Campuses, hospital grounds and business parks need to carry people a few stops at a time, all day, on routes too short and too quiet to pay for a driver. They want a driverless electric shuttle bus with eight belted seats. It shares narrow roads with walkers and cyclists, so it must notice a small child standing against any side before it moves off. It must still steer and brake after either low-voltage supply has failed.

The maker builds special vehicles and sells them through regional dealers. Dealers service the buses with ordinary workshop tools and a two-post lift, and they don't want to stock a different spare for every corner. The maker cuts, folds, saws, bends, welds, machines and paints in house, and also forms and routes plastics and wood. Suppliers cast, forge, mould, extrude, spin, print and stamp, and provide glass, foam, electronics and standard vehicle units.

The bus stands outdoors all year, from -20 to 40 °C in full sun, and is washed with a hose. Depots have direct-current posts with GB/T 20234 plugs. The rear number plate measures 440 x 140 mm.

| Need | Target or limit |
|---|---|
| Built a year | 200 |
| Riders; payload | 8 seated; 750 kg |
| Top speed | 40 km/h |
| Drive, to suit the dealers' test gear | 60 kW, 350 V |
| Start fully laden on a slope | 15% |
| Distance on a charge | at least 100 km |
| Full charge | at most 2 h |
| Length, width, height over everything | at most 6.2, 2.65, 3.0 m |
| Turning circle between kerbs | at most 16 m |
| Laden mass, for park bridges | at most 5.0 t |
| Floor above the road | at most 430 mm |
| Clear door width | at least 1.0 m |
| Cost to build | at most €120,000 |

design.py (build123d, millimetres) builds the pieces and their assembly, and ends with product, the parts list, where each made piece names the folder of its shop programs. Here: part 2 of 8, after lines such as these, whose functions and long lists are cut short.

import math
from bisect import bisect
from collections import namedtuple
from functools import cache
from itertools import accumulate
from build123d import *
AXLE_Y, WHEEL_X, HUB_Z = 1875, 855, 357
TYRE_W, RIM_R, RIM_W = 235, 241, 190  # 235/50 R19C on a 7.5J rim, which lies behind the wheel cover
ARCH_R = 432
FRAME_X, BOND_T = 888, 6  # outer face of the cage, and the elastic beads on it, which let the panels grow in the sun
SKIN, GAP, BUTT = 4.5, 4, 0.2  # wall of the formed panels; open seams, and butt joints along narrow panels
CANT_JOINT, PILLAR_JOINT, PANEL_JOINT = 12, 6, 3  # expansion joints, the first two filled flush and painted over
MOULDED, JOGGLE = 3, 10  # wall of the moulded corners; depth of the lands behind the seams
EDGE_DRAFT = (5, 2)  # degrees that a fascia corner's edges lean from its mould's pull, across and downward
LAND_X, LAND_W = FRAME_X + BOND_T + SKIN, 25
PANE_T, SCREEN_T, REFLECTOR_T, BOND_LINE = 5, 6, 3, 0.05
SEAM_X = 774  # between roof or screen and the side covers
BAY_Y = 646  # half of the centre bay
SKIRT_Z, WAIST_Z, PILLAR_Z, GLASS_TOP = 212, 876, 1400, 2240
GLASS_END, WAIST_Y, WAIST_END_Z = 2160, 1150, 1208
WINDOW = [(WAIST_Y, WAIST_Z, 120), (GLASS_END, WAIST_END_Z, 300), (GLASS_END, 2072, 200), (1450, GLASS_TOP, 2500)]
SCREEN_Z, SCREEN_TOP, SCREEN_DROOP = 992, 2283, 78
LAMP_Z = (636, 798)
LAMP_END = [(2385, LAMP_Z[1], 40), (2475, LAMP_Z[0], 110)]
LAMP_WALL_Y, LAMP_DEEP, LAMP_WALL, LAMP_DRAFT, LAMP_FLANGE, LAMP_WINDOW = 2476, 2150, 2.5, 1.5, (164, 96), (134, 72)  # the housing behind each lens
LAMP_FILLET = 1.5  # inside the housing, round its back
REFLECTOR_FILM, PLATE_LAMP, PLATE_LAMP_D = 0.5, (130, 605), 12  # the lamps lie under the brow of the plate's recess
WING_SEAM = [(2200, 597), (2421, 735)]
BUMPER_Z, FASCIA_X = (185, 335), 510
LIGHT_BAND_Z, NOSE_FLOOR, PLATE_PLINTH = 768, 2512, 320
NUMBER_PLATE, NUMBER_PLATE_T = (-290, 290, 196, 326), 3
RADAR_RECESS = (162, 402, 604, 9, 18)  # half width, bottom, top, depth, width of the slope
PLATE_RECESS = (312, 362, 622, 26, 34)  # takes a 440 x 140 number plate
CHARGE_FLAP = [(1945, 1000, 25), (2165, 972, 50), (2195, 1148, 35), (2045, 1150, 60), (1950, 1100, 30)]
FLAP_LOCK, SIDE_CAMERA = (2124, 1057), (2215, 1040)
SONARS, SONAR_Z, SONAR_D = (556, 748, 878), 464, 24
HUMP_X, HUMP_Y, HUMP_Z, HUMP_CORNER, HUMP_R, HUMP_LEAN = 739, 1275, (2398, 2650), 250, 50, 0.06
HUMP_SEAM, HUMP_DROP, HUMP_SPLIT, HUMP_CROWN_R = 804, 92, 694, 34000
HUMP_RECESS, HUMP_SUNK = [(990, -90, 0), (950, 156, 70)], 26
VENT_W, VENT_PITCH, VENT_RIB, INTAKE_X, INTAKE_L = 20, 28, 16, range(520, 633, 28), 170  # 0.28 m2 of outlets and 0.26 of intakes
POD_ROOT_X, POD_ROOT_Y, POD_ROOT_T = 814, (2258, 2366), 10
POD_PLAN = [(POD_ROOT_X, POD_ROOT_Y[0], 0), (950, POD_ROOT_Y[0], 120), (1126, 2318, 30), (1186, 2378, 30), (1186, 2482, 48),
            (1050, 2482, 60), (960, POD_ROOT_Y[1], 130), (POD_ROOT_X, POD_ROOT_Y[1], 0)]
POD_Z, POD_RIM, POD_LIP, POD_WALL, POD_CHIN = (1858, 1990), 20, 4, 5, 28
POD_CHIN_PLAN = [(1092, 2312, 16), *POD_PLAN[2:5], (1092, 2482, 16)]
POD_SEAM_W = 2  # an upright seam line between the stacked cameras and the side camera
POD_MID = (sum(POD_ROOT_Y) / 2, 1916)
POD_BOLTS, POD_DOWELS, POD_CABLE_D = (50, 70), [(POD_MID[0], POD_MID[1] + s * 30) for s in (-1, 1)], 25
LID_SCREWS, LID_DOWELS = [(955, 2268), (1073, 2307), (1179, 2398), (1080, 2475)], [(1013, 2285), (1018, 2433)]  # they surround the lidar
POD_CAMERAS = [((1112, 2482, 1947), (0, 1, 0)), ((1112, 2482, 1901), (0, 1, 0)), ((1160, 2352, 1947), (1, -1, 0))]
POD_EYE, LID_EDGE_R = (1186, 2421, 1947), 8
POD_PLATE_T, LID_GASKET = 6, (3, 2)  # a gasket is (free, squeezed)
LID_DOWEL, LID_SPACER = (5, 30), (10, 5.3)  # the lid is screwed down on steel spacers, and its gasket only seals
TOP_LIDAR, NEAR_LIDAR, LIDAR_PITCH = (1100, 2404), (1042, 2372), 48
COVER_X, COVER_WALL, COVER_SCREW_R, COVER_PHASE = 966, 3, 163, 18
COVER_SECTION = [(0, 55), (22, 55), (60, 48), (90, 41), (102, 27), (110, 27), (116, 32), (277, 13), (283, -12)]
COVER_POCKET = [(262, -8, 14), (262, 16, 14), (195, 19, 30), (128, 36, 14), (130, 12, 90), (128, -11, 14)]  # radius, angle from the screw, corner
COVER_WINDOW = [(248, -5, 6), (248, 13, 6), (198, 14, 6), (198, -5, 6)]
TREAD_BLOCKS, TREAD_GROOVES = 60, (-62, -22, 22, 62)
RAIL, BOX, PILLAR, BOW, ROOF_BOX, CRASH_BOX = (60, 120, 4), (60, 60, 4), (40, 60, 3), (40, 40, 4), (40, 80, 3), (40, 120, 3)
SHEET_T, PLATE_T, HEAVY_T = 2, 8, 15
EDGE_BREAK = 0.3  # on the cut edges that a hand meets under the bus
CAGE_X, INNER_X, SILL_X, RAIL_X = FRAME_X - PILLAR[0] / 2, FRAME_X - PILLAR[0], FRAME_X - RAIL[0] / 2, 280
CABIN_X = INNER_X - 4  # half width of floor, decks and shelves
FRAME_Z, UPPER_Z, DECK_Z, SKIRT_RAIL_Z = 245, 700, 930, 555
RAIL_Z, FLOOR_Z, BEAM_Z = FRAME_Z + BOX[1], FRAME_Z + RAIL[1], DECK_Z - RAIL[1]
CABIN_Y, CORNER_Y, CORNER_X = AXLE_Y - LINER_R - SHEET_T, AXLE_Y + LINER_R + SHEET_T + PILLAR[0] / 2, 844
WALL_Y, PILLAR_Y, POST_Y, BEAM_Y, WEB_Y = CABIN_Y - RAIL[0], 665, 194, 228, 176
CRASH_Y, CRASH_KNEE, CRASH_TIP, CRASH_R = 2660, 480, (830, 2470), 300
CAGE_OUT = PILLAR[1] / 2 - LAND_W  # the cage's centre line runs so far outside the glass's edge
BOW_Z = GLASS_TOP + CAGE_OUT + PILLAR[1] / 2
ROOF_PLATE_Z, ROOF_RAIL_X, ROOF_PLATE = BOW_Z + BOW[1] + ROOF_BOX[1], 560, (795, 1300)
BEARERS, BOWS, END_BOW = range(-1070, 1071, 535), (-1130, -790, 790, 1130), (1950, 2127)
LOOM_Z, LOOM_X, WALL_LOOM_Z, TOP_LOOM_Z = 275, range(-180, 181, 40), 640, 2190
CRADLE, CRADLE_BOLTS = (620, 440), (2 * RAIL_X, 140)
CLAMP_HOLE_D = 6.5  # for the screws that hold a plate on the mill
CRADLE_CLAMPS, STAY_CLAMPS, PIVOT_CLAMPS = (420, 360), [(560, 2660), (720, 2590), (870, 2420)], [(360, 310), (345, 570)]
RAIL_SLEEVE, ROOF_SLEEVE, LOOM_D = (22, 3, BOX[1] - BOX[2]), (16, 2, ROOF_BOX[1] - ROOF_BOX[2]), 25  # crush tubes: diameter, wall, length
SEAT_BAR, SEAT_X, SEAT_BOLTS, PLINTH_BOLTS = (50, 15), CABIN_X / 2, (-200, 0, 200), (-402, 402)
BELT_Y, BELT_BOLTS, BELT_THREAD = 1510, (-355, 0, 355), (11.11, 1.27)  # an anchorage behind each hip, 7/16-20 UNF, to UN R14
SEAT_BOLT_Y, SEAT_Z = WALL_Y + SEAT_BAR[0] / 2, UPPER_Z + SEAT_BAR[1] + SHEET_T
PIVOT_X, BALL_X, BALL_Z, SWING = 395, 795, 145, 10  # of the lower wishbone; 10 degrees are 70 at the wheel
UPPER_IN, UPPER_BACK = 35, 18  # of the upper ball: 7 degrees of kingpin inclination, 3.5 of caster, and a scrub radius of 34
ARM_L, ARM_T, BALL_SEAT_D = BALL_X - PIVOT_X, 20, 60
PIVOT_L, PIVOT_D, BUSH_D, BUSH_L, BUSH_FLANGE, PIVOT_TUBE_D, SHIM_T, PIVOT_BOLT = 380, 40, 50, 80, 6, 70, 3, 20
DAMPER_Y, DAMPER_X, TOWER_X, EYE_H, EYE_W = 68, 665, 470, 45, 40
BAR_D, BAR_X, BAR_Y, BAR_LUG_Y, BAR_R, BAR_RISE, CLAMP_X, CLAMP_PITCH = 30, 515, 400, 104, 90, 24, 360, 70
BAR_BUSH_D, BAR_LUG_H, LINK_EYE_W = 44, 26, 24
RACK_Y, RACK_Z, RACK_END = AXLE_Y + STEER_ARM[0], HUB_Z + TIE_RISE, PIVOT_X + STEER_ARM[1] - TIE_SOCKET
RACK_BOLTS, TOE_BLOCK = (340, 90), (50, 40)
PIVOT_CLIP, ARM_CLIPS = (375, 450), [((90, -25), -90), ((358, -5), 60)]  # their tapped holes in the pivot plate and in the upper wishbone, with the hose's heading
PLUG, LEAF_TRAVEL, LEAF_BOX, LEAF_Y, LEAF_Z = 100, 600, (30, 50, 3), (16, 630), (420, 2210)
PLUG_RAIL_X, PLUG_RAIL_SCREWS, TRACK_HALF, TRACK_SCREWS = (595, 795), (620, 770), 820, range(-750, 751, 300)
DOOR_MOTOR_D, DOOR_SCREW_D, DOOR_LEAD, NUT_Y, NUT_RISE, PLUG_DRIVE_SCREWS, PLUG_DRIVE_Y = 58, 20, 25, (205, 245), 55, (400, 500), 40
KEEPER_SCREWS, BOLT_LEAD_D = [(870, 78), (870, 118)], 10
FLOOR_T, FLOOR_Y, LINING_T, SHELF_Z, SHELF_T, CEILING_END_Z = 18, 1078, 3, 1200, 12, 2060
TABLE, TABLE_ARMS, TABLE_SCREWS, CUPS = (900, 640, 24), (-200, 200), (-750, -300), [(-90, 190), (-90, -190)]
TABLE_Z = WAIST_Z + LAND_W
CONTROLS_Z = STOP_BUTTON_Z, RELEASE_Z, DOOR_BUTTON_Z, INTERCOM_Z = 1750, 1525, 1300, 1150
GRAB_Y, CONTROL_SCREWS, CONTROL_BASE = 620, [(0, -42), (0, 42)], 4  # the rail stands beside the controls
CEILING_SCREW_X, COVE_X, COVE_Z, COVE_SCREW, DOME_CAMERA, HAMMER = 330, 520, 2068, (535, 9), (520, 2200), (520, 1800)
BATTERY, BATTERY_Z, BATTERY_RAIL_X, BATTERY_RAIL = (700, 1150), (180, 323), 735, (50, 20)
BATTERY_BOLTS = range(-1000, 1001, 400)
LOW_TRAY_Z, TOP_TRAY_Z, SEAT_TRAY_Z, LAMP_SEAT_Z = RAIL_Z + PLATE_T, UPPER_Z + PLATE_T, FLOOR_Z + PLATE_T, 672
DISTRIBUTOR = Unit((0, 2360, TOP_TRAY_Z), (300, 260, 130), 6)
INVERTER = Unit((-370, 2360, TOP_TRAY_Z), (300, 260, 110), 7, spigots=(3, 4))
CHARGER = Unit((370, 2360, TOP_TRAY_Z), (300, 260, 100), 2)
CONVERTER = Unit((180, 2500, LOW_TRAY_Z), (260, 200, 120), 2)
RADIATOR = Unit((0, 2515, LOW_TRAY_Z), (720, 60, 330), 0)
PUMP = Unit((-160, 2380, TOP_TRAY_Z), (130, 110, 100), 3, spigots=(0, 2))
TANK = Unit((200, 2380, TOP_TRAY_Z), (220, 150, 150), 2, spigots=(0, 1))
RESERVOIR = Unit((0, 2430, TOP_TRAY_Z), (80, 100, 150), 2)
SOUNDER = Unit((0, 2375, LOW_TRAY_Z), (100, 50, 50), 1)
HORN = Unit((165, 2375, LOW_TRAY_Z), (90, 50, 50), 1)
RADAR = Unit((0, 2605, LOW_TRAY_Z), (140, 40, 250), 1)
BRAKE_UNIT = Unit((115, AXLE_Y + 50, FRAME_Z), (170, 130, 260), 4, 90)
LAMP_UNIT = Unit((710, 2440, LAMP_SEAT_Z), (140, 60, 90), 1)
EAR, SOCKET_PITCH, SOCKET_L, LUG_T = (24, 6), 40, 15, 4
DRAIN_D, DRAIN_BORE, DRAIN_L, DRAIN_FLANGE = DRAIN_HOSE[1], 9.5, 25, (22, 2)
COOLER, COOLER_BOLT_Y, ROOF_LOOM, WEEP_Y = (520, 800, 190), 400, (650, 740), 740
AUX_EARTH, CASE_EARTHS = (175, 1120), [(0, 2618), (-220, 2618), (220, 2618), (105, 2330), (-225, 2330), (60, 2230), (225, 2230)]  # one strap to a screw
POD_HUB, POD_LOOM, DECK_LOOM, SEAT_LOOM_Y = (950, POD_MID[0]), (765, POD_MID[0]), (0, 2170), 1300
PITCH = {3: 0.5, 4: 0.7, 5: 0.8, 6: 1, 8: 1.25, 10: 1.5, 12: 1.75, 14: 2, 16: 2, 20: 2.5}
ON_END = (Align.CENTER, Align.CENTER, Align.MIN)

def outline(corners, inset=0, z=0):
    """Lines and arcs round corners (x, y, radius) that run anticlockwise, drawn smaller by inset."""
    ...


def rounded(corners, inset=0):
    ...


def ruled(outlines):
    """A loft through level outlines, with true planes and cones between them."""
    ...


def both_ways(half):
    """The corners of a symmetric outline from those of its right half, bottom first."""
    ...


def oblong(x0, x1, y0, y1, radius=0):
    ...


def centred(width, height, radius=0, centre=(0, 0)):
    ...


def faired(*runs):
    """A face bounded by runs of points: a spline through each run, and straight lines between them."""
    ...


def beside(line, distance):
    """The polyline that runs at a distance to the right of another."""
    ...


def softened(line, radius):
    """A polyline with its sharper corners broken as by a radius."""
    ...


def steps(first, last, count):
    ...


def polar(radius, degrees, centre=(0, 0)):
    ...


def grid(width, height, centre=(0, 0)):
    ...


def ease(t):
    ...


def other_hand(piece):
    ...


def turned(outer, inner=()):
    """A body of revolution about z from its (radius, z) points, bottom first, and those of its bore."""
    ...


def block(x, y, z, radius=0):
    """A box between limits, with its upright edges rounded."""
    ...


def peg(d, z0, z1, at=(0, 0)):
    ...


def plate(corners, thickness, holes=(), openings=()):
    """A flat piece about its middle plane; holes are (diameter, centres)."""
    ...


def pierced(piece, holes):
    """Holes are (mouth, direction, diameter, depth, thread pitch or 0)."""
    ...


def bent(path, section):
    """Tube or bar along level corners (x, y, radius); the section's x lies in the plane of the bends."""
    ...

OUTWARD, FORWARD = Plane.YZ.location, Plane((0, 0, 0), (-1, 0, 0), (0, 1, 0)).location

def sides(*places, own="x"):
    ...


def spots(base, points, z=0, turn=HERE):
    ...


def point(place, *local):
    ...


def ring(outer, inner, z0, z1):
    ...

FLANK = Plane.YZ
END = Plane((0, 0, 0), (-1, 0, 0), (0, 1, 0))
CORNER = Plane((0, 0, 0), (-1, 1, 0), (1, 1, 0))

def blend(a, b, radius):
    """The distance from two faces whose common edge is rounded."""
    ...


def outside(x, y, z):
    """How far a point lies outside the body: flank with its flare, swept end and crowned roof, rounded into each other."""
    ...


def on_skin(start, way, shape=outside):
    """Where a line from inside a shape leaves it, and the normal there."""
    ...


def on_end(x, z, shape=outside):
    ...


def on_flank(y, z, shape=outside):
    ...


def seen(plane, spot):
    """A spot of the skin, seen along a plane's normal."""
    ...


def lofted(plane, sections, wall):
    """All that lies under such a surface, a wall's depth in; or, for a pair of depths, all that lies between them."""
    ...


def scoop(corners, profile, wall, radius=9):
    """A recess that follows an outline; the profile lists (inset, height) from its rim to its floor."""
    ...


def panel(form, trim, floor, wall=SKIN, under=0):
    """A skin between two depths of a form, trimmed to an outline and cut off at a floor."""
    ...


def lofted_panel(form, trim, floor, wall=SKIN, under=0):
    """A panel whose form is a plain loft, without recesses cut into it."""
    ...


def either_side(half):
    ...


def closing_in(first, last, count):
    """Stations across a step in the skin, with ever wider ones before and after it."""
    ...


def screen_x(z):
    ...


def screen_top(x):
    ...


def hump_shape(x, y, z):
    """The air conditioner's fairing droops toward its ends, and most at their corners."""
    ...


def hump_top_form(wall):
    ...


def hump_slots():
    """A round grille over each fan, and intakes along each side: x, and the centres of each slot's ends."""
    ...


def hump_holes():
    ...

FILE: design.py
@cache
def hump_top_blank():
    """The lid is in two halves, which fit the router's table"""
    return panel(hump_top_form, rounded(oblong(-HUMP_SPLIT, HUMP_SPLIT, PANEL_JOINT / 2, HUMP_SEAM - GAP / 2)), sum(HUMP_Z) / 2)


def make_hump_top():
    with BuildPart() as part:
        add(hump_top_blank())
        with BuildSketch(Plane.XY.offset(HUMP_Z[1] + 1)):
            add([SlotCenterPoint((x, (y0 + y1) / 2), (x, y1), VENT_W, mode=Mode.PRIVATE) for x, y0, y1 in hump_slots()])
        extrude(amount=-20, mode=Mode.SUBTRACT, clean=False)
    return pierced(part.part, hump_holes())


@cache
def hump_end_form(wall):
    fan = [*steps(128, 58, 10), *steps(54, 10, 24), -8]
    across = either_side([*steps(0, 450, 3), *steps(510, 630, 3), *steps(655, 724, 9)])
    return lofted(Plane.XY, [[on_skin((x, 950, HUMP_Z[0]), (0, *polar(1, a)), hump_shape) for x in across] for a in fan], wall)


def make_hump_end():
    return lofted_panel(hump_end_form, rounded(oblong(-HUMP_SPLIT, HUMP_SPLIT, HUMP_SEAM + GAP / 2, 1400)), HUMP_Z[0])


@cache
def hump_side_form(wall, stations):
    sections = [[on_skin((600, y, HUMP_Z[0]), (out, 0, up), hump_shape) for y in stations] for out, up in (polar(1, a) for a in (-20, *steps(15, 47, 8), *steps(50, 72, 14)))]
    recess = scoop(both_ways(HUMP_RECESS), [(-36, 3), (-12, -1), (14, -HUMP_SUNK), (40, -HUMP_SUNK)], wall)
    return lofted(FLANK, sections, wall).cut(Pos(0, HUMP_Z[0], HUMP_X) * Rot(-math.degrees(math.atan(HUMP_LEAN)), 0, 0) * recess)


def hump_flank_form(wall):
    return hump_side_form(wall, (-HUMP_SEAM - 20, HUMP_SEAM + 20))


def hump_cheek_form(wall):
    return hump_side_form(wall, tuple(steps(HUMP_SEAM - 20, 1190, 14)))


def hump_side_trim():
    weep = rounded(centred(40, 20, 6, (-WEEP_Y, HUMP_Z[0])))  # lets condensate out to the gutter
    return rounded(oblong(GAP / 2 - HUMP_SEAM, HUMP_SEAM - GAP / 2, *HUMP_Z)) - weep


def make_hump_side():
    return panel(hump_flank_form, hump_side_trim(), HUMP_SPLIT + BUTT)  # formed apart for its recess


@cache
def make_hump_cheek():
    return panel(hump_cheek_form, rounded(oblong(HUMP_SEAM + GAP / 2, 1400, *HUMP_Z)), HUMP_SPLIT + BUTT)


def make_hump_cheek_mirrored():
    return other_hand(make_hump_cheek())


# ---- Ends
@cache
def screen_form(wall):
    across = [(SEAM_X + 45) * math.sin(a) / math.sin(1.1) for a in steps(-1.1, 1.1, 20)]
    sections = [[on_end(x, z) for x in across] for z in steps(SCREEN_Z - 50, 2000, 36)[:-1]]
    sections += [[on_skin((x, 2100, 2000), (0, *polar(1, a))) for x in across] for a in steps(0, 66, 14)]
    return lofted(END, sections, wall)


def screen_trim(inset):
    side = [(screen_x(z) - inset, z) for z in steps(SCREEN_Z + inset, screen_top(SEAM_X) - inset - 10, 16)]
    top = [(x, screen_top(x) - inset) for x in steps(SEAM_X - inset - 6, inset + 6 - SEAM_X, 12)]
    return faired(side, top, [(-x, z) for x, z in reversed(side)])


def make_screen():
    return lofted_panel(screen_form, screen_trim(GAP / 2), 2150, SCREEN_T)


def make_screen_bead():
    return lofted_panel(screen_form, screen_trim(-20) - screen_trim(24), 2150, JOGGLE + 0.6, SKIN - 0.4)


def nose_shape(x, y, z):
    """The band between the lamps is sunk, and each side steps down to a land behind its neighbours."""
    band, land = 6 * ease((26 - abs(z - LIGHT_BAND_Z)) / 16), ease((abs(x) - screen_x(z) + 18) / 26)
    return outside(x, y, z) + band * (1 - land) + JOGGLE * land


@cache
def nose_form(wall):
    heights = [*steps(600, 730, 8), *steps(742, 758, 7), *steps(778, 794, 7), *steps(808, 1030, 8)]
    edges = [screen_x(z) for z in heights]
    across = [either_side([*steps(0, edge - 100, 5), *closing_in(edge - 18, edge + 8, 8), *steps(edge + 75, 800, 2)]) for edge in edges]
    return lofted(END, [[on_end(x, z, nose_shape) for x in row] for z, row in zip(heights, across)], wall)


def nose_trim():
    """Its lands are cut back in front of the lamps."""
    low, top = LAMP_Z[0] + GAP / 2, LAMP_Z[1] - GAP
    return rounded(both_ways([(screen_x(low) + LAND_W, low), (screen_x(top) + LAND_W, top, 20), (730, top), (730, SCREEN_Z - GAP / 2)]))


def make_tail_panel():
    return lofted_panel(nose_form, nose_trim(), NOSE_FLOOR)


@cache
def badge_form(wall):
    point, normal = on_end(0, 878)
    seat = Plane(END.to_local_coords(point), (1, 0, 0), END.to_local_coords(normal))
    section = beside(softened([(0, 12), (30, 11), (68, 7), (104, -20)], 12), wall)
    with BuildPart() as boss:  # the badge's plain boss
        with BuildSketch(Plane.XZ):
            Polygon((0, section[-1][1]), *reversed(section[1:]), (0, section[0][1]), align=None)
        revolve(axis=Axis.Z)
    return nose_form(wall).fuse(seat * boss.part)


def make_nose_panel():
    return panel(badge_form, nose_trim(), NOSE_FLOOR)


def recessed(half, low, top, depth, slope):
    def shape(x, y, z):
        return outside(x, y, z) + depth * ease(-blend(abs(x) - half, max(low - z, z - top), slope + 8) / slope)
    return shape


@cache
def fascia_form(wall, half, low, top, depth, slope):
    shape = recessed(half, low, top, depth, slope)
    across = either_side([0, (half - slope - 40) / 2, *closing_in(half - slope - 8, half, 12), *steps(half + 90, 560, 3)])
    heights = [300, *steps(low, low + slope + 8, 20), (low + top) / 2, *steps(top - slope - 8, top, 20), top + 18, 670]
    return lofted(END, [[on_end(x, z, shape) for x in across] for z in heights], wall)


def front_fascia_form(wall):
    return fascia_form(wall, *RADAR_RECESS)


def rear_fascia_form(wall):
    return fascia_form(wall, *PLATE_RECESS)


def fascia_trim():
    return rounded(oblong(-FASCIA_X, FASCIA_X, BUMPER_Z[1] + GAP / 2, LAMP_Z[0] - GAP / 2))  # the corners are formed apart


def make_front_fascia():
    return lofted_panel(front_fascia_form, fascia_trim(), 2500)


def plate_lamp_spots():
    return [on_end(side * PLATE_LAMP[0], PLATE_LAMP[1], recessed(*PLATE_RECESS)) for side in (1, -1)]


def plate_lamp_holes():
    return [(tuple(END.to_local_coords(p + n * 2)), tuple(END.to_local_coords(-n)), PLATE_LAMP_D, 10, 0) for p, n in plate_lamp_spots()]


@cache
def rear_fascia_blank():
    return lofted_panel(rear_fascia_form, fascia_trim(), 2500)


def make_rear_fascia():
    return pierced(rear_fascia_blank(), plate_lamp_holes())


def corner_sections(heights, first, last, count, shape=outside):
    return [[on_skin(tuple(CORNER.from_local_coords((u, z, 2000))), (1, 1, 0), shape) for u in steps(first, last, count)] for z in heights]


def flank_spot(y, z):
    return seen(CORNER, on_flank(y, z))


def end_spot(x, z):
    return seen(CORNER, on_end(x, z))


def lamp_outline():
    (top_y, top, top_r), (low_y, low, low_r) = LAMP_END
    return [(*flank_spot(top_y + SKIN + MOULDED, top), top_r), (*flank_spot(low_y + SKIN, low), low_r), (*end_spot(screen_x(low) + SKIN, low), 8), (*end_spot(screen_x(top) + SKIN, top), 8)]


@cache
def corner_form(wall):
    return lofted(CORNER, corner_sections([*steps(300, 560, 4), *steps(581, 851, 13)], 830, 1620, 24), wall)


def sonar_spots():
    return [on_end(x, SONAR_Z) for x in SONARS]


@cache
def corner_trim():
    """The room within a fascia corner's edges. Those at the arch and the wing seam climb steeply in the mould, and have draft."""
    low, top, floor = BUMPER_Z[1] + GAP / 2, LAMP_Z[0], 2100
    wing_y, wing_z = WING_SEAM[1]
    lean = Vector(math.tan(math.radians(EDGE_DRAFT[0])), -math.tan(math.radians(EDGE_DRAFT[1])), 1)

    def foot(y, z):
        spot = CORNER.to_local_coords(on_flank(y, z)[0])
        return tuple(spot - lean * (spot.Z - floor))[:2]
    arch = [foot(AXLE_Y + SKIN + math.sqrt(ARCH_R ** 2 - (z - HUB_Z) ** 2), z) for z in steps(606, low - GAP, 6)]
    wing = [foot(y + 8, z) for y, z in zip(steps(wing_y + 20, 2240, 4), steps(wing_z + 10, 619, 4))]
    joint = [end_spot(FASCIA_X + SKIN, z) for z in steps(low, top + 20, 6)]
    lamp = rounded([*lamp_outline()[:2], (1700, top), (1700, LAMP_Z[1])], -1)
    with BuildPart() as part:
        extrude(Pos(0, 0, floor) * (faired([(850, low)], joint, [(850, LAMP_Z[1])]) - lamp), amount=400, dir=(0, 0, 1))
        add(Solid.extrude(Pos(0, 0, floor) * faired(arch, [(1700, BUMPER_Z[0])], [(1700, LAMP_Z[1])], wing), lean * 400), mode=Mode.INTERSECT)
    return part.part


@cache
def make_fascia_corner():
    with BuildPart() as part:
        add(corner_trim())
        add(corner_form((0, MOULDED)), mode=Mode.INTERSECT, clean=False)
    return part.part


def make_fascia_corner_mirrored():
    return other_hand(make_fascia_corner())


@cache
def make_sonar_corner():
    with BuildPart() as part:
        add(make_fascia_corner())
        with Locations(*(Plane(CORNER.to_local_coords(p), z_dir=CORNER.to_local_coords(n)) for p, n in sonar_spots())):
            Cylinder(SONAR_D / 2, 30, mode=Mode.SUBTRACT)
    return part.part


def make_sonar_corner_mirrored():
    return other_hand(make_sonar_corner())


@cache
def lens_form(wall):
    """The lens has a sunken rim round a raised middle."""
    (u0, top, _), (u1, low, _) = lamp_outline()[:2]
    slant = math.atan2(u1 - u0, top - low)

    def shape(x, y, z):
        from_end = ((y - x) / math.sqrt(2) - u1) * math.cos(slant) + (z - low) * math.sin(slant)
        inside = -blend(blend(-from_end, low - z, 70), z - top + 8, 40)
        return outside(x, y, z) + 4.5 * ease((16 - abs(inside - 23)) / 15)
    return lofted(CORNER, corner_sections(steps(low - 18, top + 18, 32), 1010, 1590, 70, shape), wall)


def lens_trim():
    return rounded(lamp_outline(), GAP - 1)


@cache
def make_lamp_lens():
    return lofted_panel(lens_form, lens_trim(), 2100, MOULDED)


def make_lamp_lens_mirrored():
    return other_hand(make_lamp_lens())


def housing_outline():
    """It stops short of the nose panel's land."""
    return [(u - 40 * (k > 1), z - 4 * (k in (0, 3)), max(radius, 14)) for k, (u, z, radius) in enumerate(lamp_outline())]


@cache
def housing_form(wall):
    """A drafted tub, whose back stands square to the road where the module seats on it."""
    x, y = LAMP_UNIT.at[0], LAMP_WALL_Y
    back = [(x - 250, y + 162), (x - 88, y, 8), (x + 88, y, 8), (x + 175, y - 108, 8), (x + 500, y - 108), (x + 500, y + 500), (x - 250, y + 500)]
    with BuildPart() as part:
        add(ruled([outline(housing_outline(), wall + (230 - rise) * math.tan(math.radians(LAMP_DRAFT)), LAMP_DEEP + rise) for rise in (0, 280)]))
        add(CORNER.to_local_coords(Solid.extrude(rounded(back, wall), (0, 0, DECK_Z))), mode=Mode.INTERSECT)
        back_edges = part.faces().filter_by(lambda face: face.normal_at().Z < -0.2).edges()
        fillet([edge for edge in back_edges if back_edges.count(edge) == 1], LAMP_FILLET + LAMP_WALL - wall)
    return part.part


def housing_window():
    """Cut along the mould's pull."""
    seat = Pos(LAMP_UNIT.at[0] - 2, LAMP_WALL_Y - 1, LAMP_SEAT_Z + LAMP_FLANGE[1] / 2) * FORWARD
    return CORNER.to_local_coords(Solid.extrude(seat * rounded(centred(*LAMP_WINDOW, 8)), (LAMP_WALL + 2, LAMP_WALL + 2, 0)))


HOUSING_RIM = JOGGLE - 1.4


@cache
def make_lamp_housing():
    """Its rim lies in the lens's bead, and the module closes its back: the room between them stays dry"""
    with BuildPart() as part:
        add(housing_form(0))
        add([housing_form(LAMP_WALL), housing_window()], mode=Mode.SUBTRACT)
        add(corner_form(HOUSING_RIM), mode=Mode.INTERSECT, clean=False)
    return part.part


def make_lamp_housing_mirrored():
    return other_hand(make_lamp_housing())


def make_housing_gasket():
    return plate(centred(LAMP_FLANGE[0] - 4, LAMP_FLANGE[1] - 2, 8), LID_GASKET[0], openings=[centred(*LAMP_WINDOW, 8)])


@cache
def make_lamp_bead():
    (u0, low, _), (u1, top, _) = lamp_outline()[2:]
    short_of_nose = rounded([(900, 2 * low - top), (2 * u0 - u1, 2 * low - top), (2 * u1 - u0, 2 * top - low), (900, 2 * top - low)], 2)
    with BuildPart() as part:
        add(lofted_panel(corner_form, (rounded(lamp_outline(), -18) - rounded(housing_outline(), 9)) & short_of_nose, 2100, JOGGLE - 1, MOULDED - 0.3))
        add(lofted_panel(lens_form, lens_trim(), 2100, MOULDED - 1, -3), mode=Mode.SUBTRACT, clean=False)
    return part.part


def make_lamp_bead_mirrored():
    return other_hand(make_lamp_bead())


def reflector_trim():
    return rounded(oblong(flank_spot(2335, 594)[0], end_spot(FASCIA_X + 12, 594)[0], 585, 603, 8))


@cache
def make_reflector():
    return lofted_panel(corner_form, reflector_trim(), 2100, -REFLECTOR_FILM, -REFLECTOR_T)


def make_reflector_mirrored():
    return other_hand(make_reflector())


@cache
def make_prism_tape():
    """It sends the light back; the reflector is its clear cover"""
    return lofted_panel(corner_form, reflector_trim(), 2100, -BOND_LINE, BOND_LINE - REFLECTOR_FILM)


def make_prism_tape_mirrored():
    return other_hand(make_prism_tape())


def bumper_shape(x, y, z):
    """The tuck underneath, the channel round each corner and the recess in the middle."""
    def ramp(d):
        return (d + math.hypot(d, 20)) / 2
    tuck = 26 * (max(260 - z, 0) / 75) ** 2
    channel = 15 * ease((z - 264 - 0.6 * ramp(715 - abs(x)) - 0.7 * ramp(2470 - y)) / 28)
    recess = 17 * ease((292 - 0.62 * ramp(abs(x) - 570) - z) / 32)
    return outside(x, y, z) + tuck * (1 + recess / 14) + channel + recess


def plinth_shape(x, y, z):
    return outside(x, y, z) - 3


def plate_bumper_shape(x, y, z):
    plinth = ease((PLATE_PLINTH + 22 - abs(x)) / 48)
    return bumper_shape(x, y, z) * (1 - plinth) + plinth_shape(x, y, z) * plinth


BUMPER_ROWS = [*steps(BUMPER_Z[0] - 22, 252, 9), *steps(259, 293, 14), BUMPER_Z[1] + 20]


@cache
def bumper_form(wall):
    return lofted(END, [[on_end(x, z, bumper_shape) for x in steps(-540, 540, 10)] for z in BUMPER_ROWS], wall)


@cache
def plate_bumper_form(wall):
    across = either_side([0, 110, 200, *closing_in(PLATE_PLINTH - 26, PLATE_PLINTH + 22, 12), 440, 540])
    return lofted(END, [[on_end(x, z, plate_bumper_shape) for x in across] for z in BUMPER_ROWS], wall)


def bumper_trim():
    return rounded(oblong(-FASCIA_X, FASCIA_X, BUMPER_Z[0], BUMPER_Z[1] - GAP / 2))


def make_front_bumper():
    return lofted_panel(plate_bumper_form, bumper_trim(), 2500)


def number_plate_form(wall):
    return lofted(END, [[on_end(x, z, plinth_shape) for x in steps(-PLATE_PLINTH, PLATE_PLINTH, 6)] for z in BUMPER_ROWS], wall)


def make_number_plate():
    return lofted_panel(number_plate_form, rounded(oblong(*NUMBER_PLATE)), 2500, -BOND_LINE, -NUMBER_PLATE_T)


def make_rear_bumper():
    return lofted_panel(bumper_form, bumper_trim(), 2500)


@cache
def bumper_corner_form(wall):
    """Under the panel's edge it drops straight, so that the hidden face of the tuck ends in a land."""
    sections = corner_sections(steps(BUMPER_Z[0] - BUTT, BUMPER_Z[1] + 14, 19), 890, 1630, 50, bumper_shape)
    return lofted(CORNER, [[(spot - Vector(0, 0, 17), normal) for spot, normal in sections[0]], *sections], wall)


def bumper_corner_trim():
    low, top = BUMPER_Z[0], BUMPER_Z[1] - GAP / 2
    arch = [seen(CORNER, on_flank(AXLE_Y + ARCH_R + SKIN, z, bumper_shape)) for z in steps(top, low, 6)]
    return faired(arch, [seen(CORNER, on_end(FASCIA_X + SKIN + 1, z, bumper_shape)) for z in steps(low, top, 18)])


@cache
def make_bumper_corner():
    return lofted_panel(bumper_corner_form, bumper_corner_trim(), 2100, MOULDED)


def make_bumper_corner_mirrored():
    return other_hand(make_bumper_corner())


# ======== Glazing
SIDE_PANE = [(BAY_Y + GAP, WAIST_Z, 5), *WINDOW, (BAY_Y + GAP, GLASS_TOP, 5)]
CENTRE_PANE = oblong(GAP - BAY_Y, BAY_Y - GAP, WAIST_Z, GLASS_TOP, 5)


def pane(outline):
    with BuildPart() as part:
        extrude(outline, amount=PANE_T / 2, both=True)
    return part.part


def make_side_pane():
    return pane(rounded(SIDE_PANE))


def make_centre_pane():
    return pane(rounded(CENTRE_PANE))


def make_door_pane():
    return pane(rounded(oblong(LEAF_Y[0], BAY_Y - GAP, WAIST_Z, GLASS_TOP, 5)))


def make_charge_flap():
    with BuildPart() as part:
        extrude(rounded(CHARGE_FLAP, GAP), amount=SKIN / 2, both=True)
        with Locations(FLAP_LOCK):
            Hole(19.3 / 2)
    return part.part


# ======== Sensor arms
def lidar_screws(at):
    return [(at[0], at[1] + s * LIDAR_PITCH / 2) for s in (-1, 1)]

def pod_plan(inset, root):
    """The arm from above, with its root end at x = root."""
    return rounded([(root - inset, POD_ROOT_Y[0]), *POD_PLAN[1:-1], (root - inset, POD_ROOT_Y[1])], inset)


def pod_chin(wall):
    levels = ((POD_Z[0] - POD_CHIN + wall, 8 + wall), (POD_Z[0] + POD_WALL + 1, wall))
    return ruled([outline(POD_CHIN_PLAN, inset, z) for z, inset in levels])


@cache
def pod_outside():
    with BuildPart() as part:
        extrude(Pos(0, 0, POD_Z[0]) * pod_plan(-POD_LIP, POD_ROOT_X), amount=POD_RIM)
        for level, radius in ((0, 3.5), (-1, 3.5)):
            fillet([e for e in part.edges().group_by(Axis.Z)[level] if e.center().X > POD_ROOT_X + 1], radius)
        extrude(Pos(0, 0, POD_Z[0] + POD_RIM) * pod_plan(0, POD_ROOT_X), amount=POD_Z[1] - POD_Z[0] - 2 * POD_RIM)
        add(pod_chin(0))
        (x, y, r), rim = POD_PLAN[4], POD_Z[0] + POD_RIM
        add([peg(POD_SEAM_W, *heights, polar(r + out, 45, (x - r, y - r))) for out, heights in ((0, (rim, POD_Z[1])), (POD_LIP, (POD_Z[0], rim)))], mode=Mode.SUBTRACT)
    return part.part


@cache
def pod_room():
    with BuildPart() as part:
        with BuildSketch(Plane.XY.offset(POD_Z[0] + POD_WALL)):
            add(pod_plan(POD_WALL, POD_ROOT_X + POD_ROOT_T))
        extrude(amount=POD_Z[1] - POD_Z[0] - POD_RIM - POD_WALL)
        add(pod_chin(POD_WALL))
        add([peg(d, POD_Z[0] - POD_CHIN, POD_Z[1], at) for d, bosses in ((12, LID_SCREWS), (9, LID_DOWELS)) for at in bosses], mode=Mode.SUBTRACT)
    return part.part


def pod_holes():
    """Mouth, direction, diameter, depth and thread pitch (0: plain) of each drilled hole."""
    through = POD_WALL + 5
    return [
        *(((POD_ROOT_X, *at), (1, 0, 0), 8, POD_ROOT_T + 3, 1.25) for at in grid(*POD_BOLTS, POD_MID)),
        *(((POD_ROOT_X, *at), (1, 0, 0), 6, POD_ROOT_T + 3, 0) for at in POD_DOWELS),
        ((POD_ROOT_X, *POD_MID), (1, 0, 0), POD_CABLE_D, POD_ROOT_T + 3, 0),
        *(((*at, POD_Z[1] - POD_RIM), (0, 0, -1), 5, 13, 0.8) for at in LID_SCREWS),
        *(((*at, POD_Z[1] - POD_RIM), (0, 0, -1), LID_DOWEL[0], LID_DOWEL[1] - POD_RIM, 0) for at in LID_DOWELS),
        *((at, tuple(-Vector(way).normalized()), 20.5, through, 0) for at, way in POD_CAMERAS),
        (POD_EYE, (-1, 0, 0), 12, through, 1),
        *(((*at, POD_Z[0]), (0, 0, 1), 5.5, through, 0) for at in lidar_screws(NEAR_LIDAR)),
        ((*NEAR_LIDAR, POD_Z[0]), (0, 0, 1), 16, through, 0)]


@cache
def make_pod_arm():
    with BuildPart() as part:
        add(pod_outside())
        add(pod_room(), mode=Mode.SUBTRACT)
        for at, way, d, depth, _ in pod_holes():
            with Locations(Plane(Vector(at) - Vector(way), z_dir=way)):
                Cylinder(d / 2, depth + 1, align=ON_END, mode=Mode.SUBTRACT)
        with Locations(*((*at, POD_Z[1] - POD_RIM) for at in LID_SCREWS)):
            Hole(4.2 / 2, 17)
    return part.part


def make_pod_arm_mirrored():
    return other_hand(make_pod_arm())


def lid_plan():
    return pod_plan(-POD_LIP, POD_ROOT_X + 1)


@cache
def make_pod_lid():
    with BuildPart() as part:
        extrude(lid_plan(), amount=POD_RIM / 2, both=True)
        fillet(part.edges().filter_by(Plane.XY), LID_EDGE_R)
        with Locations(*LID_SCREWS):
            Hole(5.5 / 2)
    return part.part


def make_lidar_lid():
    with BuildPart() as part:
        add(make_pod_lid())
        with Locations(*lidar_screws(TOP_LIDAR)):
            Hole(5.5 / 2)
        with Locations(TOP_LIDAR):
            Hole(16 / 2)
        with Locations(*LID_DOWELS):
            Hole(LID_DOWEL[0] / 2)
    return part.part


def make_lid_gasket():
    with BuildPart() as part:
        with BuildSketch():
            add(pod_plan(0, POD_ROOT_X + 5))
            add(pod_plan(POD_WALL + 1, POD_ROOT_X + POD_ROOT_T + 1), mode=Mode.SUBTRACT)
            with Locations(*LID_SCREWS):
                Circle(8)
                Circle(LID_SPACER[0] / 2, mode=Mode.SUBTRACT)
            with Locations(*LID_DOWELS):
                Circle(6)
                Circle(LID_DOWEL[0] / 2, mode=Mode.SUBTRACT)
        extrude(amount=LID_GASKET[0] / 2, both=True)
    return part.part


def make_lid_spacer():
    return ring(*LID_SPACER, 0, LID_GASKET[1])


def make_top_lidar():
    with BuildPart() as part:
        add(turned([(48, 0), (48, 48), (51, 48), (51, 54), (50, 55), (50, 86), (51, 87), (51, 93), (46, 98)]))
        with Locations(*lidar_screws((0, 0))):
            Hole(5 / 2, 12)
    return part.part


def make_near_lidar():
    with BuildPart() as part:
        with Locations(Plane((-16, 0, -26), z_dir=(-1, 0, -1))):
            add(turned([(38, -34), (40, -14), (43, -14), (43, -2), (41, 0), (33, 0), (32, -3), (26, -3), (18, 3), (8, 6)]))
        split(bisect_by=Plane.XY, keep=Keep.BOTTOM)
        with Locations((0, 0, -7)):
            Box(24, LIDAR_PITCH + 14, 14)
        with Locations(*lidar_screws((0, 0))):
            Hole(5 / 2, 10)
    return part.part


def make_pod_camera():
    with BuildPart() as part:
        with BuildSketch():
            RectangleRounded(56, 26, 10)
        extrude(amount=3)
        with BuildSketch(Plane.XY.offset(1)):
            RectangleRounded(50, 20, 7)
        extrude(amount=2, mode=Mode.SUBTRACT)
        add(turned([(10, -24), (10, 4), (8, 4), (5, 6)]))
    return part.part


def make_pod_eye():
    with BuildPart() as part:
        with BuildSketch():
            RectangleRounded(18, 18, 5)
        extrude(amount=2)
        add(turned([(6, -18), (6, 3), (3, 4)]))
    return part.part


def make_pod_hub():
    with BuildPart() as part:
        add(block((-30, 30), (-22, 22), (0, 34), 4))
    return part.part


def make_side_camera():
    with BuildPart() as part:
        for z, length, height, shift in ((0, 100, 54, 0), (10, 98, 52, 0), (36, 58, 40, -14)):
            with BuildSketch(Plane.XY.offset(z)), Locations((shift, 0)):
                RectangleRounded(length, height, 12)
        loft(ruled=True)
        add(turned([(11.93, -15), (11.93, 1)]))
        with Locations(Plane((-40, 0, 22), z_dir=(-1, 0, 0))):
            add(turned([(9, 0), (9, 8), (5, 10)]))
    return part.part


def make_sonar():
    return turned([(11.95, -22), (11.95, 0), (14, 0), (14, 1.5), (12, 2.5), (8, 2.5), (8, 1.5)])


# ======== Wheels
def make_tyre():
    half = TYRE_W / 2
    with BuildPart() as part:
        with BuildSketch(Plane.ZX):
            add(rounded(both_ways([(RIM_W / 2, RIM_R), (RIM_W / 2, RIM_R + 16), (half - 14, RIM_R + 18), (half - 9, 283), (half, 296), (half, 322),
                                   (half - 4, 338), (half - 10, 348), (half - 20, 355), (half - 36, HUB_Z)])))
            add(rounded(both_ways([(half - 35, RIM_R - 1), (half - 33, RIM_R + 24), (half - 12, 300), (half - 16, 332), (half - 28, HUB_Z - 16)])), mode=Mode.SUBTRACT)
            with Locations(*((z, HUB_Z) for z in TREAD_GROOVES)):
                Rectangle(9, 14, mode=Mode.SUBTRACT)
            with Locations((half, 314), (-half, 314)):
                Rectangle(3, 4, mode=Mode.SUBTRACT)
        revolve(axis=Axis.Z)
        for side in (1, -1):
            slot = Pos(HUB_Z, 0, side * (half - 17)) * Rot(0, -side * 24, 0) * Solid.make_box(26, 7, 52, Plane((-13, -3.5, -26)))
            add([Rot(0, 0, 360 * (k + 0.5) / TREAD_BLOCKS) * slot for k in range(TREAD_BLOCKS)], mode=Mode.SUBTRACT)
    return part.part


COVER_TAPS = [polar(COVER_SCREW_R, 60 * k) for k in range(6)]


def cover_pattern(corners):
    return [[(*polar(r, 60 * k + a), corner) for r, a, corner in corners] for k in range(6)]


@cache
def cover_form(wall):
    section = beside(softened(COVER_SECTION, 5), wall)
    with BuildPart() as part:
        add(turned([*reversed(section[1:]), (0, section[0][1])]), rotation=(0, 0, -18))
        add([scoop(pocket, [(-3, 44), (7, COVER_WALL), (12, COVER_WALL)], wall, 4) for pocket in cover_pattern(COVER_POCKET)], mode=Mode.SUBTRACT)
        chamfer(part.edges(Select.NEW), 3 - 0.6 * wall)
    return part.part


def cover_trim():
    with BuildSketch() as trim:
        Rectangle(600, 600)
        add([rounded(window) for window in cover_pattern(COVER_WINDOW)], mode=Mode.SUBTRACT)
        with Locations(*COVER_TAPS):
            Circle(10 / 2, mode=Mode.SUBTRACT)
    return trim.sketch


@cache
def make_wheel_cover():
    return panel(cover_form, cover_trim(), 0, COVER_WALL)


# ======== The frame: sawn box sections, welded in a jig and coated as one
Member = namedtuple("Member", "section length place cuts holes")


def member(section, length, place, cuts=(0, 0), holes=()):
    """Holes are given in the bus's frame, and kept in the member's own."""
    back = place.inverse()
    return Member(section, length, place, cuts, [(point(back, *at), point(Rot(*back.orientation), *way), *sizes) for at, way, *sizes in holes])


def lengthwise(section, x, z, y0, y1, **features):
    return member(section, y1 - y0, Pos(x, y0, z) * FORWARD, **features)


def crosswise(section, y, z, x0, x1, **features):
    return member(section, x1 - x0, Pos(x0, y, z) * OUTWARD, **features)


def upright(section, x, y, z0, z1, **features):
    return member(section, z1 - z0, Pos(x, y, z0), **features)


def box_section(width, height, wall=0, corner=2):
    outside = oblong(-width / 2, width / 2, -height / 2, height / 2, corner * wall)
    return rounded(outside) - rounded(outside, wall) if wall else rounded(outside)


def sawn(bar):
    with BuildPart() as part:
        extrude(Pos(0, 0, -100) * box_section(*bar.section), amount=bar.length + 200)
        for z, angle, keep in zip((0, bar.length), bar.cuts, (Keep.TOP, Keep.BOTTOM)):
            split(bisect_by=Plane((0, 0, z), z_dir=(0, *polar(1, 90 + angle))), keep=keep)
    return pierced(part.part, bar.holes)


def ends_broken(piece):
    with BuildPart() as part:
        add(piece)
        levels = part.edges().group_by(Axis.Z)
        chamfer([*levels[0], *levels[-1]], EDGE_BREAK)
    return part.part


def down_holes(points, z, d, depth, pitch=0):
    return [((*at, z), (0, 0, -1), d, depth, pitch) for at in points]


def sunk_holes(points, z, way, access, d, section):
    """A wide hole in the near wall lets a screw's head or a crush tube through to the far one."""
    return [((*at, z), (0, 0, way), size, depth, 0) for at in points for size, depth in ((d, section[1]), (access, section[1] / 2))]


CAGE_LINE = beside([(0, WAIST_Z), *(corner[:2] for corner in WINDOW), (0, GLASS_TOP)], CAGE_OUT)
(KNEE_Y, KNEE_Z), (HOOP_Y, _) = CAGE_LINE[1:3]
SLOPE = math.degrees(math.atan2(WAIST_END_Z - WAIST_Z, GLASS_END - WAIST_Y))
SILL_IN, BAY_IN, BAY_OUT, CROSS_Y = SILL_X - RAIL[0] / 2, PILLAR_Y - PILLAR[1] / 2, PILLAR_Y + PILLAR[1] / 2, CABIN_Y - RAIL[0] / 2
RAIL_IN, RAIL_OUT = RAIL_X - BOX[0] / 2, RAIL_X + BOX[0] / 2
SEAT_HOLES = [(side * SEAT_X + x, SEAT_BOLT_Y) for side in (-1, 1) for x in SEAT_BOLTS + PLINTH_BOLTS]
LOOM_HOLES = [((CAGE_X, BAY_OUT, z), (0, -1, 0), LOOM_D, 14, 0) for z in (WALL_LOOM_Z, TOP_LOOM_Z)]
BUTTON_TAPS = [(PILLAR_Y + y, middle + z) for middle in CONTROLS_Z for y, z in CONTROL_SCREWS]
BUTTON_HOLES = [*(((INNER_X, PILLAR_Y, z), (1, 0, 0), 20, 14, 0) for z in CONTROLS_Z), *(((INNER_X, *at), (1, 0, 0), 5, 8, PITCH[5]) for at in BUTTON_TAPS)]

SILL = lengthwise(RAIL, SILL_X, RAIL_Z, -CABIN_Y, CABIN_Y, holes=[((x, side * y, FLOOR_Z), (0, 0, -1), 10, 12, PITCH[10]) for x, y in KEEPER_SCREWS for side in (-1, 1)])
CROSS_BEAM = crosswise(RAIL, CROSS_Y, RAIL_Z, -SILL_IN, SILL_IN, holes=[((x, WALL_Y, LOOM_Z), (0, 1, 0), LOOM_D, RAIL[0], 0) for x in LOOM_X])
FLOOR_BEARER = crosswise((60, 40, 3), 0, FLOOR_Z - 20, -SILL_IN, SILL_IN)
PACK_RAIL = lengthwise(BATTERY_RAIL, BATTERY_RAIL_X, RAIL_Z + BATTERY_RAIL[1] / 2, -BATTERY[1], BATTERY[1],
                       holes=down_holes([(BATTERY_RAIL_X, y) for y in BATTERY_BOLTS], RAIL_Z + BATTERY_RAIL[1], 12, BATTERY_RAIL[1], PITCH[12]))
LOWER_RAIL = lengthwise(BOX, RAIL_X, RAIL_Z - BOX[1] / 2, CABIN_Y, CRASH_Y - CRASH_BOX[0] / 2, holes=sunk_holes(grid(*CRADLE_BOLTS, (0, AXLE_Y))[2:], FRAME_Z, 1, RAIL_SLEEVE[0] + 0.5, 15.5, BOX))
UPPER_RAIL = lengthwise(BOX, RAIL_X, UPPER_Z - BOX[1] / 2, WALL_Y, 2460)
RAIL_POST = upright(BOX, RAIL_X, 0, RAIL_Z, UPPER_Z - BOX[1])
SEAT_BEAM = crosswise(SEAT_BAR, SEAT_BOLT_Y, UPPER_Z + SEAT_BAR[1] / 2, -INNER_X, INNER_X, holes=down_holes(SEAT_HOLES, UPPER_Z + SEAT_BAR[1], 10, SEAT_BAR[1], PITCH[10]))
BELT_BEAM = crosswise(SEAT_BAR, BELT_Y, UPPER_Z + SEAT_BAR[1] / 2, -INNER_X, INNER_X,
                      holes=down_holes([(side * SEAT_X + x, BELT_Y) for side in (-1, 1) for x in BELT_BOLTS], UPPER_Z + SEAT_BAR[1], BELT_THREAD[0], SEAT_BAR[1], BELT_THREAD[1]))
DECK_POST = upright(BOX, RAIL_X, AXLE_Y, UPPER_Z, BEAM_Z)
DECK_BEAM = crosswise(RAIL, AXLE_Y, DECK_Z - RAIL[1] / 2, -INNER_X, INNER_X)
TOWER_BEAM = lengthwise(RAIL, TOWER_X, DECK_Z - RAIL[1] / 2, AXLE_Y - BEAM_Y + RAIL[0] / 2, AXLE_Y + BEAM_Y - RAIL[0] / 2)
DECK_RAIL = lengthwise(PILLAR, CAGE_X, DECK_Z - PILLAR[1] / 2, CABIN_Y, CORNER_Y - PILLAR[0] / 2)
ARCH_POST = upright(PILLAR, CAGE_X, CROSS_Y, FLOOR_Z, KNEE_Z + ((CROSS_Y - KNEE_Y) * polar(1, SLOPE)[1] - PILLAR[1] / 2) / polar(1, SLOPE)[0], cuts=(0, SLOPE))
CORNER_POST = upright((60, 40, 3), CORNER_X, CORNER_Y, FRAME_Z, DECK_Z)
OUTRIGGER = crosswise(PILLAR, CORNER_Y, RAIL_Z - PILLAR[1] / 2, RAIL_OUT, CORNER_X - PILLAR[1] / 2)
BAY_PILLAR, BUTTON_PILLAR = (upright(PILLAR, CAGE_X, PILLAR_Y, FLOOR_Z, BOW_Z - PILLAR[1], holes=holes) for holes in (LOOM_HOLES, LOOM_HOLES + BUTTON_HOLES))
WAIST_RAIL = lengthwise(PILLAR, CAGE_X, KNEE_Z, BAY_OUT, KNEE_Y, cuts=(0, -SLOPE / 2))
WAIST_SLOPE = member(PILLAR, (HOOP_Y - PILLAR[1] / 2 - KNEE_Y) / polar(1, SLOPE)[0], Pos(CAGE_X, KNEE_Y, KNEE_Z) * Rot(SLOPE, 0, 0) * FORWARD, (SLOPE / 2, SLOPE))
BAY_RAIL = lengthwise(PILLAR, -CAGE_X, 0, -BAY_IN, BAY_IN)
SKIRT_RAIL = lengthwise(PILLAR, CAGE_X, SKIRT_RAIL_Z, BAY_OUT, WALL_Y)
GLAZING_BAR = upright((20, 20, 2), FRAME_X - 10, BAY_IN - 10, TABLE_Z, BOW_Z - PILLAR[1])
CEILING_TAPS = [[((side * x, y, BOW_Z), (0, 0, 1), 4, 8, PITCH[4]) for side in (-1, 1) for x, y in [(CEILING_SCREW_X, 0), *((COVE_SCREW[0], row) for row in rows)]]
                for rows in ([0], [-COVE_SCREW[1], COVE_SCREW[1]])]
ROOF_BOW, CENTRE_BOW = (crosswise(BOW, 0, BOW_Z + BOW[1] / 2, -CAGE_X - 8, CAGE_X + 8, holes=sunk_holes([(x, 0) for x in screws], z, way, 12, 7, BOW) + taps)
                        for (screws, z, way), taps in zip(((PLUG_RAIL_SCREWS, BOW_Z + BOW[1], -1), (PLUG_DRIVE_SCREWS, BOW_Z, 1)), CEILING_TAPS))
ROOF_RAIL = lengthwise(ROOF_BOX, ROOF_RAIL_X, ROOF_PLATE_Z - ROOF_BOX[1] / 2, -ROOF_PLATE[1], ROOF_PLATE[1],
                       holes=sunk_holes([(ROOF_RAIL_X, side * COOLER_BOLT_Y) for side in (-1, 1)], ROOF_PLATE_Z, -1, ROOF_SLEEVE[0] + 0.5, 11, ROOF_BOX))
BROW_BOW = crosswise(BOW, *END_BOW, -INNER_X, INNER_X)
TABLE_ARM = crosswise(PILLAR, 0, KNEE_Z, -INNER_X, TABLE_SCREWS[1] + 110, cuts=(0, 55), holes=sunk_holes([(x, 0) for x in TABLE_SCREWS], TABLE_Z - PILLAR[1], 1, 14, 7.5, PILLAR))
HOOP = [(HOOP_Y, DECK_Z), *((*at, corner[2] + CAGE_OUT) for at, corner in zip(CAGE_LINE[3:5], WINDOW[2:])), CAGE_LINE[5]]
CRASH_BEAM = both_ways([CRASH_TIP, (CRASH_KNEE, CRASH_Y, CRASH_R)])


def make_sill():
    return sawn(SILL)


def make_cross_beam():
    return ends_broken(sawn(CROSS_BEAM))


def make_floor_bearer():
    return sawn(FLOOR_BEARER)


def make_pack_rail():
    return sawn(PACK_RAIL)


def make_lower_rail():
    return sawn(LOWER_RAIL)


def make_upper_rail():
    return sawn(UPPER_RAIL)


def make_rail_post():
    return sawn(RAIL_POST)


def make_seat_beam():
    return sawn(SEAT_BEAM)


def make_belt_beam():
    return sawn(BELT_BEAM)


def make_deck_post():
    return sawn(DECK_POST)


def make_deck_beam():
    return sawn(DECK_BEAM)


def make_tower_beam():
    return sawn(TOWER_BEAM)


def make_deck_rail():
    return sawn(DECK_RAIL)


def make_arch_post():
    return sawn(ARCH_POST)


def make_corner_post():
    return ends_broken(sawn(CORNER_POST))


def make_outrigger():
    return sawn(OUTRIGGER)


def make_bay_pillar():
    return sawn(BAY_PILLAR)


def make_button_pillar():
    return sawn(BUTTON_PILLAR)


def make_waist_rail():
    return sawn(WAIST_RAIL)


def make_waist_slope():
    return sawn(WAIST_SLOPE)


def make_bay_rail():
    return sawn(BAY_RAIL)


def make_skirt_rail():
    return sawn(SKIRT_RAIL)


def make_glazing_bar():
    """It widens the pillar's land under the centre pane to 27."""
    return sawn(GLAZING_BAR)


def make_roof_bow():
    return sawn(ROOF_BOW)


def make_centre_bow():
    return sawn(CENTRE_BOW)


def make_roof_rail():
    return sawn(ROOF_RAIL)


def make_brow_bow():
    return sawn(BROW_BOW)


def make_table_arm():
    return sawn(TABLE_ARM)


def sleeve(d, wall, length):
    return ring(d, d - 2 * wall, 0, length)


def make_rail_sleeve():
    return sleeve(*RAIL_SLEEVE)


def make_roof_sleeve():
    return sleeve(*ROOF_SLEEVE)


def make_drain_stub():
    """Its flange is welded under the floor that it drains."""
    flange, thick = DRAIN_FLANGE
    return turned([(flange / 2, 0), (flange / 2, thick), (DRAIN_D / 2, thick), (DRAIN_D / 2, DRAIN_L - 0.5), (DRAIN_D / 2 - 0.5, DRAIN_L)], [(DRAIN_BORE / 2, 0), (DRAIN_BORE / 2, DRAIN_L)])


def make_grommet(grip=PILLAR[2], bore=LOOM_D - 3, hole=LOOM_D):
    """Its hole squeezes its wall by an eighth."""
    r = round(hole / 2 + (hole - bore) / 14, 1)
    return turned([(r - 0.8, -grip - 5), (r + 0.6, -grip - 0.5), (r, -grip), (r, 0), (r + 3, 0), (r + 2, 2)], [(bore / 2, -grip - 5), (bore / 2, 2)])


def make_blind_grommet():
    with BuildPart() as part:
        add([make_grommet(SHEET_T), peg(LOOM_D, 0, 2)])
    return part.part


LOOM_SLOT = (260, 50, 20)


def make_cable_entry(grip, leads):
    """Its membrane is pierced for each lead (diameter, centre), and keeps the road's spray out of the cabin."""
    with BuildPart() as part:
        for grown, z, thickness in ((8, 0, 2), (0.3, -grip, grip), (1, -grip - 2, 2)):
            extrude(Pos(0, 0, z) * rounded(centred(*LOOM_SLOT), -grown), amount=thickness)
        extrude(rounded(centred(*LOOM_SLOT), 2), amount=-grip - 2, mode=Mode.SUBTRACT)
        for d, at in leads:
            add(peg(d, 0, 2, at), mode=Mode.SUBTRACT)
    return part.part


def make_hoop():
    return bent(HOOP, box_section(PILLAR[1], PILLAR[0], PILLAR[2], 0))


def make_crash_beam():
    return bent(CRASH_BEAM, box_section(*CRASH_BOX, 0))


# ---- Plates of the frame
def make_pivot_plate():
    low, top, upper_x = HUB_Z - BALL_Z, HUB_Z + BALL_Z, PIVOT_X - UPPER_IN
    shape = [(RAIL_OUT, FRAME_Z), (PIVOT_X - 24, low - 36, 25), (PIVOT_X + 40, low - 36, 30), (upper_x + 38, top + 30, 60), (RAIL_OUT + 16, UPPER_Z - 12, 6), (RAIL_OUT, UPPER_Z - 12)]
    return plate(shape, ARM_T, [(PIVOT_BOLT + 0.5, [(PIVOT_X, low), (upper_x, top)]), (CLAMP_HOLE_D, PIVOT_CLAMPS), (6, [PIVOT_CLIP])])


def make_belt_gusset():
    """It ties the end of the belt beam to the arch post."""
    return plate([(CABIN_Y, UPPER_Z - 70), (BELT_Y + 30, UPPER_Z - 6, 5), (BELT_Y + 30, UPPER_Z + 22, 5), (CABIN_Y, UPPER_Z + 60)], HEAVY_T)


def make_web_plate():
    return plate(oblong(-RAIL_IN, RAIL_IN, RAIL_Z, UPPER_Z - BOX[1]), PLATE_T, [(13, grid(*RACK_BOLTS, (0, RACK_Z)))], [oblong(-190, 190, 480, 600, 40)])


def lug(height, foot, radius, bore):
    return plate(both_ways([(foot / 2, -height), (radius, radius, radius - 1)]), PLATE_T, [(bore, [(0, 0)])])


def make_damper_lug():
    return lug(EYE_H, 60, 24, 16.5)


def make_bar_lug():
    return lug(BAR_LUG_H, 50, 18, 12.5)


def unit_place(unit):
    return Pos(*unit.at) * Rot(0, 0, unit.turn)


def ear_holes(unit):
    length, depth, _ = unit.size
    return sorted(set(grid(length + EAR[0], (depth - 40) * (depth > 150))))


def unit_screws(*units):
    return [place for unit in units for place in spots(unit_place(unit), ear_holes(unit), EAR[1])]


def plan(places):
    return [tuple(place.position)[:2] for place in places]


def cradle(*holes):
    return plate(oblong(-CRADLE[0] / 2, CRADLE[0] / 2, -CRADLE[1] / 2, CRADLE[1] / 2, 30), PLATE_T, [(15.5, grid(*CRADLE_BOLTS)), (CLAMP_HOLE_D, grid(*CRADLE_CLAMPS)), *holes])


def make_drive_cradle():
    return cradle()


def make_brake_cradle():
    return cradle((8, [(x, y - AXLE_Y) for x, y in plan(sides(*unit_screws(BRAKE_UNIT)))]))


CLAMP_SCREWS = sides(*spots(Pos(CLAMP_X, AXLE_Y + BAR_Y), [(0, -CLAMP_PITCH / 2), (0, CLAMP_PITCH / 2)], LOW_TRAY_Z + EAR[1]))


def low_tray(taps, openings=()):
    return plate(oblong(-430, 430, 2210, 2632, 20), PLATE_T, [(8, taps + plan(CLAMP_SCREWS))], openings)


def top_tray(half, *units):
    return plate(oblong(-half, half, 2210, 2500, 20), PLATE_T, [(8, plan(unit_screws(*units)))])


def seat_tray(*holes):
    return plate(oblong(-CABIN_X, CABIN_X, FLOOR_Y + 2 * SHEET_T, CROSS_Y, 5), PLATE_T, holes, [centred(*LOOM_SLOT, (0, SEAT_LOOM_Y))])


def make_radiator_tray():
    """The fans draw their air from under the nose: through it, and through the open floor of each corner."""
    return low_tray(plan(unit_screws(RADIATOR, RADAR, SOUNDER, HORN)), [centred(130, 66, 20, (side * 175, 2585)) for side in (-1, 1)])


def make_converter_tray():
    return low_tray(plan(sides(*unit_screws(CONVERTER)) + unit_screws(SOUNDER)) + CASE_EARTHS)


def make_pump_tray():
    return top_tray(350, PUMP, TANK, RESERVOIR)


def make_inverter_tray():
    return top_tray(550, DISTRIBUTOR, INVERTER, CHARGER)
